**Hand-over after customer visit: guitar capo**

The customer sells accessories to steel-string guitar players and wants a capo: a clamp that holds all six strings against the fingerboard just behind a fret, to raise the pitch. Their players move it between songs, often in the dark, and complain about retuning when the pressure differs each time. They want to set the pressure once for an instrument, without tools, and get it back at every closing.

**Must fit**
- Necks 43 to 52 mm wide and 20 to 26 mm deep, measured over the strings.
- Outer strings 35 to 45 mm apart.
- Fingerboards curved to a radius of 300 to 500 mm.

**Must do**
- Press on the six strings with a total that can be set from 40 to 80 N on any of these necks.
- Close and open with one hand, with no more than 20 N at the fingers. A hard 40 N there must do no harm.
- Survive 20,000 closings.
- Touch the strings and the lacquered neck with nothing hard, and leave no mark.

**Limits**
- Mass up to 65 g, because players notice weight on the neck.
- No more than 16 mm along the neck, so that the hand can reach the next fret.
- Folded, it should go into a pocket of 80 x 65 mm.

**Environment**
Sweaty hands, gig bags, and a parked car at 60 °C. It should look like quality hardware and stay that way where fingers rub it.

**Business**
- 100,000 a year.
- Cost ex works of no more than 5 euros, packaging excluded.
- Processes and suppliers are open.

## Design

**Force, and who supplies it**

The strings need up to 80 N, and the fingers may give 20 N. A sprung clamp makes the hand hold off the whole spring: with the string force 37 mm from the pivot and a 48 mm handle, that is 80 x 37 / 48 = 62 N. A plain screw clamp is easy on the fingers, but 5 mm of opening on an M4 thread takes seven turns. I choose an over-centre lever. It squeezes the neck between a hooked frame and a hinged jaw, passes a peak, and is then held shut by the squeeze itself. The frame and the rubbers are the springs of the lock. I estimate that together they give about 1 mm for 42 N, to be measured.

The lever pivots on the frame 29 mm below the jaw's pivot, and pushes the jaw up from beneath. At the peak the push acts 19.0 mm from the jaw's pivot at the middle setting, and 16.8 mm on thin necks. There it is 80 x 37 / 16.8 = 176 N. A narrow neck can sit 5 mm further out under the sleeve, which makes it 200 N, so I design for 210 N.

A nose sliding under the jaw would be the cheapest pusher. With friction of 0.2 it drags with 35 N at 22.4 mm from the lever's pivot, which is 16 N at the tip. The squeeze itself needs an estimated 8 N, so the sum breaks the 20 N limit. A roller of 8 mm on a 2.4 mm axle cuts the drag to 0.3 of that, about 5 N. The roller stays.

**Six millimetres of neck depth**

The adjustment has to move the roller toward or away from the lever's pivot. A block sliding in the lever would do it, but needs a milled guide and a return spring. The cost aim decides for a leaf spring: one stamping that carries the roller between two ears, guides it, and springs back as far as the middle setting; below that, the jaw's load presses it down. A thumbscrew through the lever lifts the leaf's free end. The unloaded gap between sleeve and pad is 21.4 mm at the middle setting and about 18 mm with the screw fully in, where its collar stops on the lever after two turns. Backing out 1.65 mm opens the gap to about 25 mm.

The leaf is the hardest-worked piece. The roller's thrust points at the lever's pivot and passes the screw at a distance, 4.3 mm with the screw far out. The leaf therefore bends as well as being pushed. With 165 N there, the 6.4 x 0.8 mm neck (0.68 mm³) would see 165 x 4.3 / 0.68 = 1040 MPa if the tip bore on its own axis. I offset the dimple that receives the tip, so that the tip bears on the rim nearer the roller and the lever arm shrinks. A hook 1 mm higher would keep the peaks within the rated range to an estimated 960 MPa, but would leave thin necks short of 80 N. As it stands, a 26 mm neck takes the screw about 0.4 mm further out. The lever arm there grows from about 3.4 to 3.6 mm, and the estimated peak to 960 x 3.6 / 3.4 = 1020 MPa. That calls for hardened 420 stainless, yielding at about 1300 MPa. In 0.7 mm sheet the same bending would give 31% more stress.

A short ramp of 3.5 degrees in the jaw's track, beyond 20 mm from its pivot, takes the lever further past centre on thick necks. Nearer the pivot the track is level, which keeps the release light.

**Frame and jaw from drawn bar**

The frame is one 5 x 5 mm bar. The string load acts up to 44 mm from the back of the hook: 80 x 44 = 3520 N·mm on 19.6 mm³ gives 180 MPa, and some 15% more inside the bend. Half-hard C260 brass yields at about 360 MPa. A 4 mm bar would reach that figure, and a 6 mm bar would add 10 g and use up the mass allowance. Brass bends cold and takes nickel well. Steel would rust wherever the plating wears through.

The jaw is 9 x 3.2 mm bar of the same brass, with a 35 mm bend to cradle the neck. Its weakest section is the fork's root, 9.5 mm from the pivot. About 134 N acts there square to the shank, and 134 x 9.5 / 5.3 mm³ = 240 MPa. Bending drawn bar keeps its strength and leaves only the track, fork, ends and holes to cut.

The lever is contoured all round. A hard 40 N at its tip gives 40 x 39 = 1560 N·mm at the screw's hole, about 80 MPa, which calls for metal. Milling it from bar would turn much of the brass into chips, and die-cast zinc creeps under a load held for hours in a hot car. At this volume I forge it on its side in CW617N, then mill the leaf's channel and the seats, and saw the fork.

**What the strings and the neck feel**

The sleeve is 50.8 mm long, nearly 3 mm beyond a 45 mm string spread at each end. Its string face has a radius of 544 mm, slightly flatter than the flattest board. The error then always has the same sign: the middle strings are pressed first. On a 300 mm board the outer strings lag by 0.38 mm, which the 3.3 mm rubber wall has to make up. A rounder bar would share the error better on such boards, but would leave the middle strings light on flat ones.

The pad is glued to the jaw, and its stud buttons through a hole. The stud's head comes out beneath as the bumper that stops the lever past centre. One moulding does both jobs. Sleeve and pad are EPDM, compression and transfer moulded.

A neck pushed in as far as it goes would meet the hook's bare brass. A glued lining therefore covers the inside of the hook and runs 5 mm down the side arm, between the fork's prongs, and the pad runs back to the fork. The lining is cut from EPDM strip, 1.7 mm thick like the pad and 3.4 mm wide like the flat of the bar.

**Small pieces and assembly**

The roller is moulded acetal. The thumbscrew is turned from rod drawn with its knurl. The four rivets are headed from 304 wire. The coil spring round the screw, which holds the setting while the capo is off the neck, is bought. Brass outer pieces get 6 µm of nickel.

1. Set the roller between the leaf's ears on its axle.
2. Rivet the leaf tight into the lever, then fit the coil spring and the screw.
3. Glue the pad to the jaw and pull its stud through, and glue the lining into the hook.
4. Rivet jaw and lever to the frame, leaving both free to swing.
5. Push the sleeve on last, so that it can also be renewed.

**Check against the brief**

- Neck depth and force: to be tested at 20 mm, where 80 N takes the screw practically to its stop and almost nothing is in hand, and met by calculation from 21 mm, with 3 x 42 = 126 N at the stop, to 26 mm. With the hook 1 mm further from the jaw's pivot, the gap at the screw's stop would be about 19 mm, which allows 80 N only from about 21 mm. With the gap of about 18 mm, a 20 mm neck gets 2 x 42 = 84 N. In return the leaf is overstressed beyond 26 mm instead of 27 mm. All this rests on the estimated stiffness, so the 80 N must still be measured on a 20 mm neck. If it falls short, the screw's collar must be shortened and the leaf's bending recalculated.
- Neck width: met. A centred 52 mm neck leaves at least 4 mm sideways to the hook's lining. To the bare hook it would be 7 mm, but the hook slopes where the neck's edge would meet it, so 1.7 mm of rubber takes nearly 3 mm sideways.
- String spread: met, 50.8 mm of sleeve for 45 mm.
- Fingerboard radius: to be tested. At 300 mm the outer strings are the risk.
- Finger force: to be tested. I estimate 13 N with friction.
- Same pressure at every closing: to be tested, as only the coil spring holds the screw.
- A hard 40 N at the fingers: not met with the lever forced against its open stop, where the fork levers on its rivet. The stop bears about 2.6 mm from the pivot: 40 x 48 / 2.6 = 740 N, or some 600 MPa in the rivet. Soft 304 yields below 300 MPa, so the rivet must be made thicker or of hard-drawn wire, and then tested.
- 20,000 closings: to be tested. The leaf's margin is small, and its free height must be held to 0.1 mm. The 1.6 mm jaw rivet is also slender, with about 390 MPa in bending. It too must be thicker or harder, and belongs in the same test.
- Nothing hard on the instrument: met by sleeve and pad for a centred neck, and by lining and pad for one pushed in against the hook. Marking of lacquer is to be tested.
- Mass: met, 55 g of 65 g.
- Width along the neck: met, 13.7 mm of 16 mm over the roller's axle.
- Folded size: met, 68 x 56 mm in 80 x 65 mm, because the lever folds along the jaw.
- Sweat, rubbing fingers and 60 °C: to be tested. If the acetal roller flattens under 200 N in the heat, it must be brass.
- Cost: not costed. Quotes for 100,000 a year have to show the 5 euros. The stamped leaf, the bent bars, the forged lever and the one-piece pad and bumper serve it.

Three more weak spots stay open. At 40 N on the strings, release takes only an estimated 1.5 to 3 N before friction, so a knock could open the capo: a flatter bumper must let the lever further past centre. Nothing stops a player from backing the screw out for necks over 26 mm, where the leaf is overstressed: the screw needs an outer stop. And without an opening spring, both arms swing loose off the guitar. One-handed use has to be tried like this, and the spring added if it fails.

design.py (build123d, millimetres) builds the pieces and their assembly, and ends with product, the parts list, where each made piece names the folder of its shop programs. Its other words: bodies: what moves as one, the first standing still; joins: how the copies of a body hold; joints: a tree, each at 0 in the pose drawn; after: joints that move first; holds_by: the pair that keeps a setting, or hand, or load; stops: copies that meet at the end of a range; followers: pushed along until they touch; springs: their two ends; order: each copy with the way it comes from, and how far; show: about six seconds of the product at work; stands: false if it is held, hung or bolted down; comes_out: pulls right out; flexes: a piece that bends as the hinge; pushed: stays until it is moved on; posed: set so for the photo, and falls to its stop; yearly: how many are made in a year; spec: the ratings, loads, sizes and flows of such a product.

FILE: design.py
"""Over-centre roller capo for a steel-string guitar.

The lever swings a roller along a track under the jaw. The jaw rises, squeezes the neck between pad and sleeve,
and once the roller is past centre that squeeze holds the lever shut on the bumper. The roller stands on a leaf
spring that is riveted to the lever. The thumbscrew bends the leaf to suit the neck, and the coil spring keeps the screw set.
"""

from functools import cache
from itertools import accumulate
from math import cos, degrees, dist, radians, sin

from build123d import *


# Frame: origin at the lever pivot, side arm along Z
BAR_DEPTH, BAR_EDGE = 5, 0.8
BAR_WIDTH = 5
BAR_END_R = 0.3  # the sawn ends are only tumbled
FRAME_TAIL, FRAME_SIDE, FRAME_LEAN = 2.2, 30.3, 16.7
HOOK_R, HOOK_ANGLE, ARM_R = 13, 108, 550
ARM_ANGLE = 5.35  # the arm ends just inside the sleeve
PIVOT_HEIGHT, PIVOT_SPAN = 6.5, 29
JAW_HOLE, RIVET_HOLE = 1.7, 2.5

# Sleeve
SLEEVE_LENGTH, SLEEVE_START = 50.8, 1.1
SLEEVE_WIDTH = 7.6
SLEEVE_TOP, SLEEVE_FACE = 1.3, 3.1  # walls: away from the strings, and toward them
SLEEVE_SHOULDER, SLEEVE_TIP_R = 1.6, 0.8
SLEEVE_STRETCH = 0.4  # the bore is moulded this much under the bar

# Jaw and lever
WIDTH, FORK_GAP = 9, BAR_WIDTH + 0.15

# Jaw: origin at its pivot, shank along -X
JAW_TILT, JAW_THICK, JAW_EDGE = 12.5, 3.2, 0.8
JAW_TAIL, JAW_SHANK, JAW_TIP = 2.2, 25.3, 8
JAW_R, JAW_ANGLE = 35, 28.5
JAW_TIP_R, JAW_TAIL_R = 3, 1
JAW_FORK = 9.5  # its root stops the open jaw
TRACK_FLOOR, TRACK_FLANK_R, TRACK_DEPTH = 4.6, 2, 0.4  # the round flanks lead the roller to the middle
TRACK_KNEE, TRACK_RAMP, TRACK_RUN = 20, 3.5, 3.5  # a short ramp takes the lever further past centre on thick necks
TRACK_R, TRACK_ANGLE, TRACK_BLEND_R, TRACK_OUT = 26, 18, 10, 10  # the floor follows the seat and runs out at both ends

# Pad and bumper
PAD_THICK, PAD_EDGE, PAD_CORNER, PAD_START, PAD_INSET = 1.7, 0.6, 1.2, 9.8, 1.4
PAD_WIDTH, STUD_D, STUD_LEAD = 7, 3.4, 4.5  # a countersink wider than the bumper leads it into the jaw
STUD_INSET, BUMPER_D, BUMPER_HEIGHT, BUMPER_DROP = 5, 4.3, 3.1, 0.5

# Lining: on the flat of the bar, inside the hook and a short run down the side arm
LINING_THICK, LINING_WIDTH, LINING_RUN = PAD_THICK, BAR_WIDTH - 2 * BAR_EDGE, 5

# Lever: origin at its pivot, tip toward -X, screw along Z
LEVER_TILT = 21.5
LEVER_OUTLINE = [  # x, z on the parting line; x, z on the flat flank
    ((-21.0, 6.4), (-21.0, 5.5)), ((-12.0, 6.3), (-12.0, 5.4)), ((-6.8, 5.8), (-6.9, 4.9)), ((-2.8, 4.9), (-3.1, 4.0)),
    ((1.0, 3.0), (0.5, 2.3)), ((2.8, 0.2), (2.1, 0.1)), ((2.1, -1.8), (1.5, -1.3)), ((0.0, -2.7), (0.0, -1.9)),
    ((-3.6, -2.2), (-3.4, -1.4)), ((-7.2, -1.3), (-7.0, -0.5)), ((-14.6, 0.6), (-14.4, 1.4)), ((-22.0, 1.7), (-21.9, 2.5)),
    ((-29.0, 2.0), (-29.0, 2.8)), ((-36.0, 1.7), (-35.0, 2.6)), ((-42.2, 0.7), (-39.9, 2.0)), ((-45.8, -0.1), (-42.6, 1.5)),
    ((-47.4, -0.3), (-43.7, 1.4)), ((-48.0, 0.5), (-44.1, 1.8)), ((-47.1, 1.8), (-43.4, 2.5)), ((-44.4, 3.7), (-41.4, 3.4)),
    ((-41.1, 5.3), (-39.0, 4.2)), ((-37.0, 6.2), (-35.8, 4.9)), ((-31.0, 6.4), (-30.6, 5.4)),
]
LEVER_CROWN = [(0, 0), (3.4, 0.2), (WIDTH / 2, 0.25), (WIDTH / 2, 1)]  # draft and edge round: y, share of the way to the flank
LEVER_SLICES = 14
SCREW_X, LEAF_RIVET_X = -9, -31.1
SAW_D, SAW_X, SAW_Z = 18, 5.4, 1.4  # the sawn root of the fork stops the lever both ways
SPRING_SEAT_D, SPRING_SEAT_Z = 6.2, 1.6
RIVET_SEAT_D, RIVET_SEAT_Z = 4.8, 2.3

# Leaf: origin on its underside at the rivet; the heel lies flat, and a crank and a step lead up to the bracket
LEAF_THICK, TONGUE, STEP, STEP_ANGLE, STEP_R = 0.8, 11, 2.2, 20, 2
LEAF_LIFT = 8
HEEL_Z, HEEL_WIDTH, HEEL_BACK, HEEL_FRONT, HEEL_R, CRANK = 4.2, 7.4, 4, 3.2, 1.6, 2.9
LEAF_FREE = 0.4  # degrees by which it is bent further down than it sits
TAPER_X, WAIST_X, WAIST_WIDTH, WAIST_R = 1, 10, 2.6, 7  # the waist spreads the bending evenly along the spring
SHOULDER_X, SHOULDER_RUN = 16.2, 0.5
SHOULDER_WIDTH, NECK_WIDTH, NECK_R = 5.6, 6.4, 2  # the neck flares into the bracket right at the ears' bends
LEAF_LEGS = [(HEEL_BACK + HEEL_FRONT, 0), (CRANK, LEAF_LIFT + STEP_ANGLE), (TONGUE, LEAF_LIFT), (STEP, LEAF_LIFT + STEP_ANGLE)]  # length, slope

# The leaf's bracket: origin on its underside, at the top of the step
AXLE_X, AXLE_Z, EAR_START, EAR_R, EAR_BEND_R = 5.2, 5.8, 1.6, 2.5, 1.2
BASE_WIDTH = 7.6
DIMPLE_X, DIMPLE_D, DIMPLE_DEPTH, DIMPLE_R = 2.9, 2, 0.5, 0.8  # the screw bears on its far rim, nearer the roller's line of thrust
EAR_GAP, EAR_FOOT, EAR_END = BASE_WIDTH + 2 * EAR_BEND_R, LEAF_THICK + EAR_BEND_R, AXLE_X + EAR_R

# Recesses in the lever's back: from x, to x, width, z of the floor
CORNER_R, CHANNEL_WIDTH, HEEL_END = 1.6, HEEL_WIDTH + 0.1, LEAF_RIVET_X - HEEL_BACK - 0.2
LANDING = (-44, LEAF_RIVET_X, 6.6, HEEL_Z + LEAF_THICK)  # the bumper lands here, flush with the heel
CHANNEL = (HEEL_END, -12.2, CHANNEL_WIDTH, HEEL_Z)  # seats the heel, and keeps it from swivelling
HOLLOW = (-17, -4, CHANNEL_WIDTH, 5.7)  # lets the bracket down for thick necks

# Roller
ROLLER_D, RING_D, ROLLER_EDGE = 8, 6.4, 0.4
RIM_WIDTH, RING_WIDTH, HUB_D, HUB_WIDTH, ROLLER_BORE = 4.2, 4.6, 5, EAR_GAP - 0.3, 2.6

# Thumbscrew, M4 x 0.7: origin under its knob
SCREW_D, SCREW_LENGTH, SCREW_DOME = 4, 14.5, 1.2
SCREW_PITCH, RELIEF_D, RELIEF_WIDTH = 0.7, 3, 1.2
COLLAR_D, COLLAR_LENGTH = 4.4, 5.7  # it guides the spring, and stops on the lever before the leaf is overbent
THREAD_START = COLLAR_LENGTH + RELIEF_WIDTH
KNOB_D, KNOB_HEIGHT, KNOB_EDGE, KNOB_Z = 9.6, 3.3, 0.5, -5.5
FLUTES, FLUTE_WIDTH, FLUTE_DEPTH = 24, 0.8, 0.3

COIL_SPRING = dict(outer=5.8, wire=0.6, active_coils=4, fitted_length=SPRING_SEAT_Z - KNOB_Z, free_length=11)

# Rivets: head and tail are (diameter, height, height of the rim), a tenon is (diameter, length)
RIVET_PLAY, TENON_HOLE = 0.1, 1.9
RIVET_D = RIVET_HOLE - RIVET_PLAY
JAW_RIVET = dict(d=JAW_HOLE - RIVET_PLAY, length=WIDTH, head=(2.9, 0.9, 0.2), tail=(2.7, 0.8, 0.2), dimple=0.6)
LEVER_RIVET = dict(d=RIVET_D, length=WIDTH, head=(4.8, 1.4, 0.2), tail=(4, 1.1, 0.2))
ROLLER_AXLE = dict(d=RIVET_D, length=EAR_GAP + 2 * LEAF_THICK, head=(4.6, 1.3, 0.2), tail=(3, 0.8, 0.2), tenon=(TENON_HOLE - RIVET_PLAY, LEAF_THICK))
LEAF_RIVET = dict(d=RIVET_D, length=HEEL_Z + LEAF_THICK - RIVET_SEAT_Z, head=(4.5, 1.2, 0.5), tail=(4.6, 1, 0.8))

# Travel, in degrees. Necks 26 to 20 deep with their strings take the screw from -850 to its stop; further out, it leaves its thread.
LEVER_OPEN, JAW_OPEN, JAW_SHUT = 191, 38, -13.1
SCREW_OUT, SCREW_IN = -4400, round(360 * (COIL_SPRING["fitted_length"] - COLLAR_LENGTH) / SCREW_PITCH)
LEAF_DOWN, LEAF_UP = -11.2, 6.3
FLEX_X = 8  # the leaf bends all along its waist, which moves the bracket like a hinge here


def heading(angle):
    return Vector(cos(radians(angle)), sin(radians(angle)))


def across(path):
    """The plane of a section at the start of a path that lies in XZ."""
    return Plane(path @ 0, x_dir=(0, 1, 0), z_dir=path % 0)


def make_frame():
    with BuildLine() as middle:
        arm = Line((0, -FRAME_TAIL), (0, FRAME_SIDE))
        hook = JernArc(arm @ 1, arm % 1, HOOK_R, HOOK_ANGLE)
        JernArc(hook @ 1, hook % 1, ARM_R, ARM_ANGLE)
    with BuildPart() as frame:
        with BuildSketch(Plane.XY.offset(-FRAME_TAIL)):
            RectangleRounded(BAR_DEPTH, BAR_WIDTH, BAR_EDGE)
        sweep(path=Plane.XZ * middle.wire())
        fillet(frame.faces().sort_by(Axis.Z)[0].edges() + frame.faces().sort_by(Axis.X)[0].edges(), BAR_END_R)
        with Locations(Plane.XZ):
            Hole(RIVET_HOLE / 2)
            with Locations((0, PIVOT_SPAN)):
                Hole(JAW_HOLE / 2)
    return frame.part


def make_lining():
    """In the frame's coordinates; it is cut from straight strip and bent in."""
    level = (BAR_DEPTH + LINING_THICK) / 2
    with BuildLine() as path:
        side = Line((-level, FRAME_SIDE - LINING_RUN), (-level, FRAME_SIDE))
        JernArc(side @ 1, side % 1, HOOK_R - level, HOOK_ANGLE)
    with BuildPart() as lining:
        with BuildSketch(Plane.XY.offset(FRAME_SIDE - LINING_RUN)):
            with Locations((-level, 0)):
                Rectangle(LINING_THICK, LINING_WIDTH)
        sweep(path=Plane.XZ * path.wire())
    return lining.part


def along_arm(section, reach):
    """A section carried along the top arm's curve, so far to each side of the origin, with parallel ends."""
    with BuildPart() as bar:
        revolve(Plane.YZ * section, Axis((0, 0, -ARM_R), (0, 1, 0)), 2 * ARM_ANGLE)
        split(bisect_by=Plane.YZ.offset(reach), keep=Keep.BOTTOM)
        mirror(about=Plane.YZ)
    return bar.part


def sleeve_bore(reach):
    with BuildSketch() as bore:
        RectangleRounded(BAR_WIDTH - SLEEVE_STRETCH, BAR_DEPTH - SLEEVE_STRETCH, BAR_EDGE)
    return along_arm(bore.sketch, reach)


def make_sleeve():
    """Origin in the middle of its bore; the strings lie toward -Z."""
    with BuildSketch() as section:
        with Locations((0, (SLEEVE_TOP - SLEEVE_FACE) / 2)):
            Rectangle(SLEEVE_WIDTH, SLEEVE_TOP + BAR_DEPTH + SLEEVE_FACE)
        fillet(section.vertices().group_by(Axis.Y)[-1], SLEEVE_SHOULDER)
    with BuildPart() as sleeve:
        add(along_arm(section.sketch, SLEEVE_LENGTH / 2))
        fillet(sleeve.faces().sort_by(Axis.X)[0].edges(), SLEEVE_TIP_R)
        add(sleeve_bore(SLEEVE_LENGTH), mode=Mode.SUBTRACT)
    return sleeve.part


def jaw_path(level, start, inset):
    """A line along the jaw, level above its middle, from x = start to inset short of its tip."""
    with BuildLine() as path:
        shank = Line((start, level), (-JAW_SHANK, level))
        seat = JernArc(shank @ 1, shank % 1, JAW_R - level, -JAW_ANGLE)
        PolarLine(seat @ 1, JAW_TIP - inset, direction=seat % 1)
    return Plane.XZ * path.wire()


STUD = Pos(jaw_path(0, 0, STUD_INSET) @ 1) * Rot(Y=JAW_ANGLE)


def track_floor():
    """From the fork toward the tip, with the jaw's Z as Y."""
    knee = Vector(-TRACK_KNEE, TRACK_DEPTH - JAW_THICK / 2)
    root = Vector(-JAW_FORK, knee.Y)
    with BuildLine() as floor:
        ramp = FilletPolyline(root + heading(-TRACK_RAMP) * TRACK_OUT, root, knee, knee - heading(TRACK_RAMP) * TRACK_RUN, radius=TRACK_BLEND_R)
        seat = JernArc(ramp @ 1, ramp % 1, TRACK_R, -TRACK_ANGLE)
        PolarLine(seat @ 1, TRACK_OUT, direction=seat % 1)
    return floor.wire()


def make_jaw():
    track = Plane.XZ * track_floor()
    with BuildPart() as jaw:
        with BuildSketch(Plane.YZ.offset(JAW_TAIL)):
            Rectangle(WIDTH, JAW_THICK)
        sweep(path=jaw_path(0, JAW_TAIL, 0))
        fillet(jaw.faces().sort_by(Axis.X)[0].edges().sort_by(SortBy.LENGTH)[:2], JAW_TIP_R)
        fillet(jaw.faces().sort_by(Axis.X)[-1].edges().filter_by(Axis.Y), JAW_TAIL_R)
        fillet(jaw.edges().filter_by(lambda e: e.length > JAW_SHANK), JAW_EDGE)
        with BuildSketch(across(track).reverse()):
            with Locations((0, -TRACK_FLANK_R)):
                SlotCenterToCenter(TRACK_FLOOR, 2 * TRACK_FLANK_R)
        sweep(path=track, mode=Mode.SUBTRACT)
        Box(2 * JAW_FORK, FORK_GAP, 2 * JAW_THICK, mode=Mode.SUBTRACT)
        with Locations(Plane.XZ):
            Hole(JAW_HOLE / 2)
        with Locations(STUD * Pos(Z=JAW_THICK / 2)):
            CounterSinkHole(STUD_D / 2, STUD_LEAD / 2, counter_sink_angle=90)
    return jaw.part


def make_pad():
    """In the jaw's coordinates. The stud's head is the bumper; it is drawn through the jaw by a moulded tail, which is then snipped off."""
    level = (JAW_THICK + PAD_THICK) / 2
    top = jaw_path(level + PAD_THICK / 2, 0, 0)
    with BuildPart() as pad:
        with BuildSketch(Plane.YZ.offset(-PAD_START)):
            with Locations((0, level)):
                Rectangle(PAD_WIDTH, PAD_THICK)
        sweep(path=jaw_path(level, -PAD_START, PAD_INSET))
        fillet(pad.edges().sort_by(SortBy.LENGTH)[:4], PAD_CORNER)
        fillet(pad.edges().filter_by(Axis.Y).filter_by(lambda e: e.length < PAD_WIDTH and top.distance_to(e) < 0.01), PAD_EDGE)
        with BuildSketch(Plane(STUD * Rot(X=90))):
            with Locations((0, -JAW_THICK / 2 - BUMPER_DROP)):
                Ellipse(BUMPER_D / 2, BUMPER_HEIGHT / 2)
            Rectangle(2 * BUMPER_D, JAW_THICK, mode=Mode.SUBTRACT)
            Rectangle(STUD_D, JAW_THICK)
            split(bisect_by=Plane.YZ)
        revolve(axis=Axis.Z.located(STUD))
    return pad.part


@cache
def lever_half():
    """What one forging die forms, from the parting line to the flank."""
    rims = [rim for rim, _ in LEVER_OUTLINE]
    stations = list(accumulate(map(dist, rims, rims[1:] + rims[:1]), initial=0))
    crown = Bezier(LEVER_CROWN)
    with BuildPart() as half:
        for y, share, _ in (crown @ (i / LEVER_SLICES) for i in range(LEVER_SLICES + 1)):
            with BuildSketch(Plane.XZ.offset(y)):
                points = [Vector(rim) * (1 - share) + Vector(flank) * share for rim, flank in LEVER_OUTLINE]
                make_face(Edge.make_spline(points, periodic=True, parameters=stations))
        loft()
    return half.part


def make_lever():
    with BuildPart() as lever:
        add(lever_half())
        mirror(about=Plane.XZ)
        with Locations(Pos(SAW_X, 0, SAW_Z) * Rot(X=90)):
            Cylinder(SAW_D / 2, FORK_GAP, mode=Mode.SUBTRACT)
        for start, end, width, floor in LANDING, CHANNEL, HOLLOW:
            with BuildSketch(Plane.XY.offset(floor)):
                with Locations(((start + end) / 2, 0)):
                    RectangleRounded(end - start, width, CORNER_R)
            extrude(amount=WIDTH, mode=Mode.SUBTRACT)
        with Locations(Plane.XZ):
            Hole(RIVET_HOLE / 2)
        with Locations(Pos(X=SCREW_X) * Rot(X=180)):
            CounterBoreHole(SCREW_D / 2, SPRING_SEAT_D / 2, SPRING_SEAT_Z)
        with Locations(Pos(X=LEAF_RIVET_X) * Rot(X=180)):
            CounterBoreHole(RIVET_HOLE / 2, RIVET_SEAT_D / 2, RIVET_SEAT_Z)
    return lever.part


LEAF_BENDS = list(accumulate((heading(slope) * length for length, slope in LEAF_LEGS), initial=Vector(-HEEL_BACK, LEAF_THICK / 2)))
BRACKET = Pos(LEAF_BENDS[-1].X, 0, LEAF_BENDS[-1].Y) * Rot(Y=-LEAF_LIFT) * Pos(Z=-LEAF_THICK / 2)
EAR_ROOT_X = (BRACKET * Pos(EAR_START, 0, EAR_FOOT)).position.X
LEAF_EDGE = [  # x, half the width, corner radius
    (-HEEL_BACK, HEEL_WIDTH / 2, HEEL_R), (TAPER_X, HEEL_WIDTH / 2, HEEL_R), (WAIST_X, WAIST_WIDTH / 2, WAIST_R),
    (SHOULDER_X - SHOULDER_RUN, SHOULDER_WIDTH / 2, LEAF_THICK / 2), (SHOULDER_X, NECK_WIDTH / 2, LEAF_THICK / 2), (EAR_ROOT_X, NECK_WIDTH / 2, NECK_R),
]


def make_leaf():
    tip = LEAF_BENDS[-1] + heading(LEAF_LIFT) * EAR_END
    with BuildLine() as middle:
        FilletPolyline(*LEAF_BENDS, tip, radius=STEP_R + LEAF_THICK / 2)
    path, base, flank = Plane.XZ * middle.wire(), Plane(BRACKET), Plane(BRACKET * Rot(X=90))
    with BuildPart() as leaf:
        with BuildSketch(across(path)):
            Rectangle(BASE_WIDTH, LEAF_THICK)
        sweep(path=path)
        with BuildSketch(flank.offset(-BASE_WIDTH / 2)):
            Rectangle(EAR_END, LEAF_THICK, align=Align.MIN)
        bend = revolve(axis=Axis(base.from_local_coords((0, BASE_WIDTH / 2, EAR_FOOT)), base.x_dir), revolution_arc=90)
        mirror(bend, about=Plane.XZ)
        # Outline
        with BuildSketch() as outline:
            Polygon((-HEEL_BACK, 0), *(spot[:2] for spot in LEAF_EDGE), (EAR_ROOT_X, EAR_GAP), (2 * tip.X, EAR_GAP), (2 * tip.X, 0), align=None)
            for x, y, r in LEAF_EDGE:
                fillet(outline.vertices().sort_by_distance((x, y))[0], r)
            mirror(about=Plane.XZ)
        extrude(amount=tip.X, both=True, mode=Mode.INTERSECT)
        Hole(RIVET_HOLE / 2)
        # Dimple, embossed from below
        for level, mode in (LEAF_THICK, Mode.ADD), (0, Mode.SUBTRACT):
            with Locations(BRACKET * Pos(DIMPLE_X, 0, level + DIMPLE_DEPTH / 2)):
                Cone(DIMPLE_D / 2 + DIMPLE_DEPTH, DIMPLE_D / 2, DIMPLE_DEPTH, mode=mode)
            fillet(leaf.edges(Select.LAST).sort_by(SortBy.LENGTH)[-2:], DIMPLE_R)
        # Ears: the axle's shank passes the near one, and its tenon the far one
        for offset, hole in (EAR_GAP / 2, RIVET_HOLE), (-EAR_GAP / 2 - LEAF_THICK, TENON_HOLE):
            with BuildSketch(flank.offset(offset)):
                with BuildLine():
                    crest = CenterArc((AXLE_X, AXLE_Z), EAR_R, 0, 180, mode=Mode.PRIVATE)
                    slope = PointArcTangentLine((EAR_START, EAR_FOOT), crest, Side.LEFT)
                    RadiusArc(slope @ 1, crest @ 0, EAR_R)
                    Polyline(crest @ 0, (EAR_END, EAR_FOOT), slope @ 0)
                make_face()
                with Locations((AXLE_X, AXLE_Z)):
                    Circle(hole / 2, mode=Mode.SUBTRACT)
            extrude(amount=LEAF_THICK, dir=flank.z_dir)
    return leaf.part


def make_roller():
    """The rim runs in the jaw's track; the hub fills the room between the ears."""
    with BuildPart() as roller:
        with BuildSketch(Plane.XZ) as section:
            RectangleRounded(ROLLER_D, RIM_WIDTH, ROLLER_EDGE)
            Rectangle(RING_D, RING_WIDTH)
            Rectangle(HUB_D, HUB_WIDTH)
            fillet(section.vertices().group_by(Axis.X)[-4].sort_by(Axis.Y)[1:3], ROLLER_EDGE)
            split(bisect_by=Plane.YZ)
        revolve()
        Hole(ROLLER_BORE / 2)
    return roller.part


def knurl_section():
    with BuildSketch() as knurl:
        Circle(KNOB_D / 2)
        with PolarLocations(KNOB_D / 2, FLUTES):
            Polygon((-FLUTE_DEPTH, 0), (FLUTE_DEPTH, -FLUTE_WIDTH), (FLUTE_DEPTH, FLUTE_WIDTH), align=None, mode=Mode.SUBTRACT)
    return knurl.sketch


def make_thumbscrew():
    with BuildPart() as screw:
        with BuildSketch(Plane.XZ) as section:
            with BuildLine():
                dome = TangentArc((0, SCREW_LENGTH), (SCREW_D / 2, SCREW_LENGTH - SCREW_DOME), tangent=(1, 0))
                Polyline(dome @ 0, (0, -KNOB_HEIGHT), (KNOB_D / 2, -KNOB_HEIGHT), (KNOB_D / 2, 0), (COLLAR_D / 2, 0), (COLLAR_D / 2, COLLAR_LENGTH),
                         (RELIEF_D / 2, COLLAR_LENGTH), (RELIEF_D / 2, THREAD_START), (SCREW_D / 2, THREAD_START), dome @ 1)
            make_face()
            fillet(section.vertices().group_by(Axis.X)[-1], KNOB_EDGE)
        revolve()
        extrude(knurl_section(), SCREW_LENGTH + KNOB_HEIGHT, both=True, mode=Mode.INTERSECT)
    return screw.part


def make_coil_spring():
    with BuildPart() as coils:
        with BuildSketch():
            Circle(COIL_SPRING["outer"] / 2)
            Circle(COIL_SPRING["outer"] / 2 - COIL_SPRING["wire"], mode=Mode.SUBTRACT)
        extrude(amount=COIL_SPRING["fitted_length"])
    return coils.part

def rivet_section(d, length, head, tail=None, tenon=None, dimple=0):
    """Origin under the head, shank toward -Y; without a tail it is the rivet before setting."""
    with BuildSketch() as section:
        Rectangle(d / 2, length, align=(Align.MIN, Align.MAX))
        if tenon:
            with Locations((tenon[0] / 2, -length)):
                Rectangle(d, tenon[1], align=Align.MIN, mode=Mode.SUBTRACT)
        for size, seat, out in (head, 0, 1), (tail, -length, -1):
            if size:
                with BuildLine():
                    rim = Polyline((0, seat + out * size[1]), (0, seat), (size[0] / 2, seat), (size[0] / 2, seat + out * size[2]))
                    TangentArc(rim @ 0, rim @ 1, tangent=(1, 0))
                make_face()
        if dimple:
            with Locations((0, head[1] + dimple / 4)):
                Circle(dimple / 2, mode=Mode.SUBTRACT)
    return section.sketch


def rivet(**sizes):
    with BuildPart() as part:
        with BuildSketch(Plane.XZ):
            add(rivet_section(**sizes))
        revolve()
    return part.part


def make_jaw_rivet():
    return rivet(**JAW_RIVET)


def make_lever_rivet():
    return rivet(**LEVER_RIVET)


def make_roller_axle():
    return rivet(**ROLLER_AXLE)


def make_leaf_rivet():
    return rivet(**LEAF_RIVET)


# Places
FRAME = Pos(Z=PIVOT_HEIGHT) * Rot(Y=FRAME_LEAN)
ARM_CENTRE = FRAME * Pos(-HOOK_R, 0, FRAME_SIDE) * Rot(Y=90 - HOOK_ANGLE) * Pos(Z=HOOK_R - ARM_R)
SLEEVE = ARM_CENTRE * Rot(Y=-degrees((SLEEVE_START + SLEEVE_LENGTH / 2) / ARM_R)) * Pos(Z=ARM_R)
JAW = FRAME * Pos(Z=PIVOT_SPAN) * Rot(Y=-FRAME_LEAN - JAW_TILT)
LEVER = Pos(Z=PIVOT_HEIGHT) * Rot(Y=LEVER_TILT)
LEAF = LEVER * Pos(LEAF_RIVET_X, 0, HEEL_Z)
FLEX = LEAF * Pos(FLEX_X, 0, LEAF_BENDS[2].Y)
AXLE = LEAF * BRACKET * Pos(AXLE_X, 0, AXLE_Z)
SCREW = LEVER * Pos(SCREW_X, 0, KNOB_Z)
FACING = Rot(X=90)

if __name__ == "__main__":
    assembly = Compound(children=[
        FRAME * make_frame(),  # Frame-1
        SLEEVE * make_sleeve(),  # Sleeve-1
        FRAME * make_lining(),  # Lining-1
        JAW * make_jaw(),  # Jaw-1
        JAW * make_pad(),  # Pad-1
        JAW * FACING * Pos(Z=WIDTH / 2) * make_jaw_rivet(),  # Jaw rivet-1
        LEVER * make_lever(),  # Lever-1
        LEVER * FACING * Pos(Z=WIDTH / 2) * make_lever_rivet(),  # Lever rivet-1
        LEAF * make_leaf(),  # Leaf-1
        LEVER * Pos(LEAF_RIVET_X, 0, RIVET_SEAT_Z) * Rot(X=180) * make_leaf_rivet(),  # Leaf rivet-1
        AXLE * FACING * make_roller(),  # Roller-1
        AXLE * FACING * Pos(Z=EAR_GAP / 2 + LEAF_THICK) * make_roller_axle(),  # Roller axle-1
        SCREW * make_thumbscrew(),  # Thumbscrew-1
        SCREW * make_coil_spring(),  # Coil spring-1
    ])


def at(place):
    return [round(v, 3) for v in place.position]


def way(place, *vector):
    return [round(v, 4) for v in (place * Pos(*vector)).position - place.position]


def piece(name, material, finish, **more):
    return name, {"folder": name.lower().replace(" ", "_"), "material": material, "finish": finish, **more}


def thread(male, x, start, end):
    return [{"male": male, "d": SCREW_D, "pitch": SCREW_PITCH, "from": [x, 0, start], "to": [x, 0, end]}]


FRONT, UP, DOWN = [0, -1, 0], way(LEVER, 0, 0, 1), way(LEVER, 0, 0, -1)
CLAMP_NEWTONS, FINGER_NEWTONS = 80, 40

product = {
    "name": "Over-centre roller guitar capo",
    "yearly": 100000,
    "stands": False,
    "pieces": dict([
        piece("Frame", "brass C260", "satin nickel"),
        piece("Sleeve", "rubber EPDM", "black rubber"),
        piece("Lining", "rubber EPDM", "black rubber"),
        piece("Jaw", "brass C260", "satin nickel"),
        piece("Pad", "rubber EPDM", "black rubber"),
        piece("Lever", "brass CW617N", "satin nickel", threads=thread(False, SCREW_X, SPRING_SEAT_Z, HOLLOW[-1])),
        piece("Leaf", "stainless steel 420", "stainless steel", flexible=True),
        piece("Roller", "acetal (POM)", "black plastic"),
        piece("Thumbscrew", "brass C360", "nickel", threads=thread(True, 0, THREAD_START, SCREW_LENGTH - SCREW_DOME)),
        piece("Coil spring", "stainless steel 304", "stainless steel"),
        *(piece(name, "stainless steel 304", "polished stainless steel", set=True) for name in ("Jaw rivet", "Lever rivet", "Leaf rivet", "Roller axle")),
    ]),
    "bodies": {
        "frame": ["Frame-1", "Sleeve-1", "Lining-1"],
        "jaw": ["Jaw-1", "Pad-1", "Jaw rivet-1"],
        "lever": ["Lever-1", "Lever rivet-1", "Leaf rivet-1", "Coil spring-1"],
        "screw": ["Thumbscrew-1"],
        "bracket": ["Leaf-1", "Roller axle-1"],
        "roller": ["Roller-1"],
    },
    "joins": [
        ["Sleeve-1", "Frame-1", "press"],  # stretched on, and can be pulled off to renew it
        ["Lining-1", "Frame-1", "glue"],
        ["Pad-1", "Jaw-1", "glue"],  # its stud is buttoned through the jaw as well
        # The pivot rivets are spun to a set length: they are captive and may turn, and the forks stay free
        ["Jaw rivet-1", "Jaw-1", "stake"],
        ["Lever rivet-1", "Lever-1", "stake"],
        # The leaf rivet is set tight, and clamps the heel on its seat; the axle's shoulder keeps the ears apart
        ["Leaf rivet-1", "Lever-1", "stake"],
        ["Leaf rivet-1", "Leaf-1", "stake"],
        ["Roller axle-1", "Leaf-1", "stake"],
    ],
    "joints": [
        # Off the neck both arms swing freely; on it, the squeeze holds the lever past centre and the bumper stops it
        {"name": "lever", "type": "hinge", "on": "frame", "moves": "lever", "at": at(LEVER), "axis": FRONT, "range": [0, LEVER_OPEN],
         "holds_by": "hand", "posed": True},
        {"name": "jaw", "type": "hinge", "on": "frame", "moves": "jaw", "at": at(JAW), "axis": FRONT, "range": [JAW_SHUT, JAW_OPEN], "holds_by": "hand"},
        {"name": "adjust", "type": "screw", "on": "lever", "moves": "screw", "at": at(SCREW), "axis": UP, "pitch": SCREW_PITCH,
         "range": [SCREW_OUT, SCREW_IN], "comes_out": True, "holds_by": ["Coil spring-1", "Thumbscrew-1"],
         "after": {"lever": 22}},  # nothing locks the screw; folded, the roller is close to the frame
        {"name": "leaf", "type": "hinge", "on": "lever", "moves": "bracket", "at": at(FLEX), "axis": FRONT, "range": [LEAF_DOWN, LEAF_UP],
         "flexes": "Leaf-1"},
        {"name": "roller", "type": "hinge", "on": "bracket", "moves": "roller", "at": at(AXLE), "axis": FRONT},
    ],
    "stops": [
        {"joint": "lever", "at": 0, "between": ["Lever-1", "Frame-1"]},
        {"joint": "lever", "at": LEVER_OPEN, "between": ["Lever-1", "Frame-1"]},
        {"joint": "jaw", "at": JAW_SHUT, "between": ["Pad-1", "Sleeve-1"]},
        {"joint": "jaw", "at": JAW_OPEN, "between": ["Jaw-1", "Frame-1"]},
        {"joint": "adjust", "at": SCREW_IN, "between": ["Thumbscrew-1", "Lever-1"]},
        {"joint": "leaf", "at": LEAF_DOWN, "between": ["Leaf-1", "Lever-1"]},
    ],
    "followers": [
        # The leaf's own spring lays it on the screw; when that is backed out for a thick neck, the jaw's load does
        {"joint": "leaf", "between": ["Leaf-1", "Thumbscrew-1"], "toward": -1},
        # The jaw doesn't stay where it is pushed: its weight or the neck returns it onto the roller or the bumper
        {"joint": "jaw", "between": ["Jaw-1", "Roller-1"], "pushed": True},
    ],
    "springs": [
        {"copy": "Coil spring-1", "from": ["screw", at(SCREW)], "to": ["lever", at(SCREW * Pos(Z=COIL_SPRING["fitted_length"]))]},
    ],
    "order": [
        {"group": "bracket", "steps": [
            {"put": ["Leaf-1"]},
            {"put": ["Roller-1"], "from": UP, "travel": 12},
            {"put": ["Roller axle-1"], "from": FRONT, "travel": 14}]},
        {"group": "lever", "steps": [
            {"put": ["Lever-1"]},
            {"put": ["@bracket"], "from": UP, "travel": 10},
            {"put": ["Leaf rivet-1"], "from": DOWN, "travel": 10},
            {"put": ["Coil spring-1"], "from": DOWN, "travel": 10},
            {"put": ["Thumbscrew-1"], "from": DOWN, "travel": 18}]},
        {"group": "jaw", "steps": [
            {"put": ["Jaw-1"]},
            {"put": ["Pad-1"], "from": way(JAW * STUD, 0, 0, 1), "travel": 12}]},
        {"put": ["Frame-1"]},
        {"put": ["Lining-1"], "from": way(FRAME, -0.6, 0, -0.8), "travel": 12},
        {"put": ["@jaw"], "from": way(JAW, -1, 0, 0), "travel": 15},
        {"put": ["Jaw rivet-1"], "from": FRONT, "travel": 14},
        {"put": ["@lever"], "from": way(FRAME, 0, 0, -1), "travel": 25},
        {"put": ["Lever rivet-1"], "from": FRONT, "travel": 14},
        {"put": ["Sleeve-1"], "from": way(SLEEVE, -1, 0, 0), "travel": 55},  # it follows the arm's slight curve
    ],
    "show": [
        {"move": {"lever": 110, "jaw": 37}, "seconds": 1.4},  # open
        {"move": {"lever": 22, "roller": 400}, "seconds": 1.8},  # the roller lifts the jaw up to centre
        {"move": {"lever": 11.9, "jaw": 11.6, "roller": 450}, "seconds": 0.3},  # the lever snaps onto the bumper
        {"move": {"adjust": 540, "lever": 7.5, "jaw": 7.5}, "seconds": 1.4},  # set for a thinner neck
        {"move": {"adjust": 0, "lever": 0, "jaw": 0}, "seconds": 1.2},  # fold
    ],
    "spec": {
        "size": [68, None, 56],
        "grams": 55,
        "loads": [
            {"on": "Sleeve-1", "newtons": CLAMP_NEWTONS, "way": way(SLEEVE, 0, 0, 1)},
            {"on": "Pad-1", "newtons": CLAMP_NEWTONS, "way": way(SLEEVE, 0, 0, -1)},
            {"joint": "lever", "newtons": FINGER_NEWTONS},
        ],
    },
}
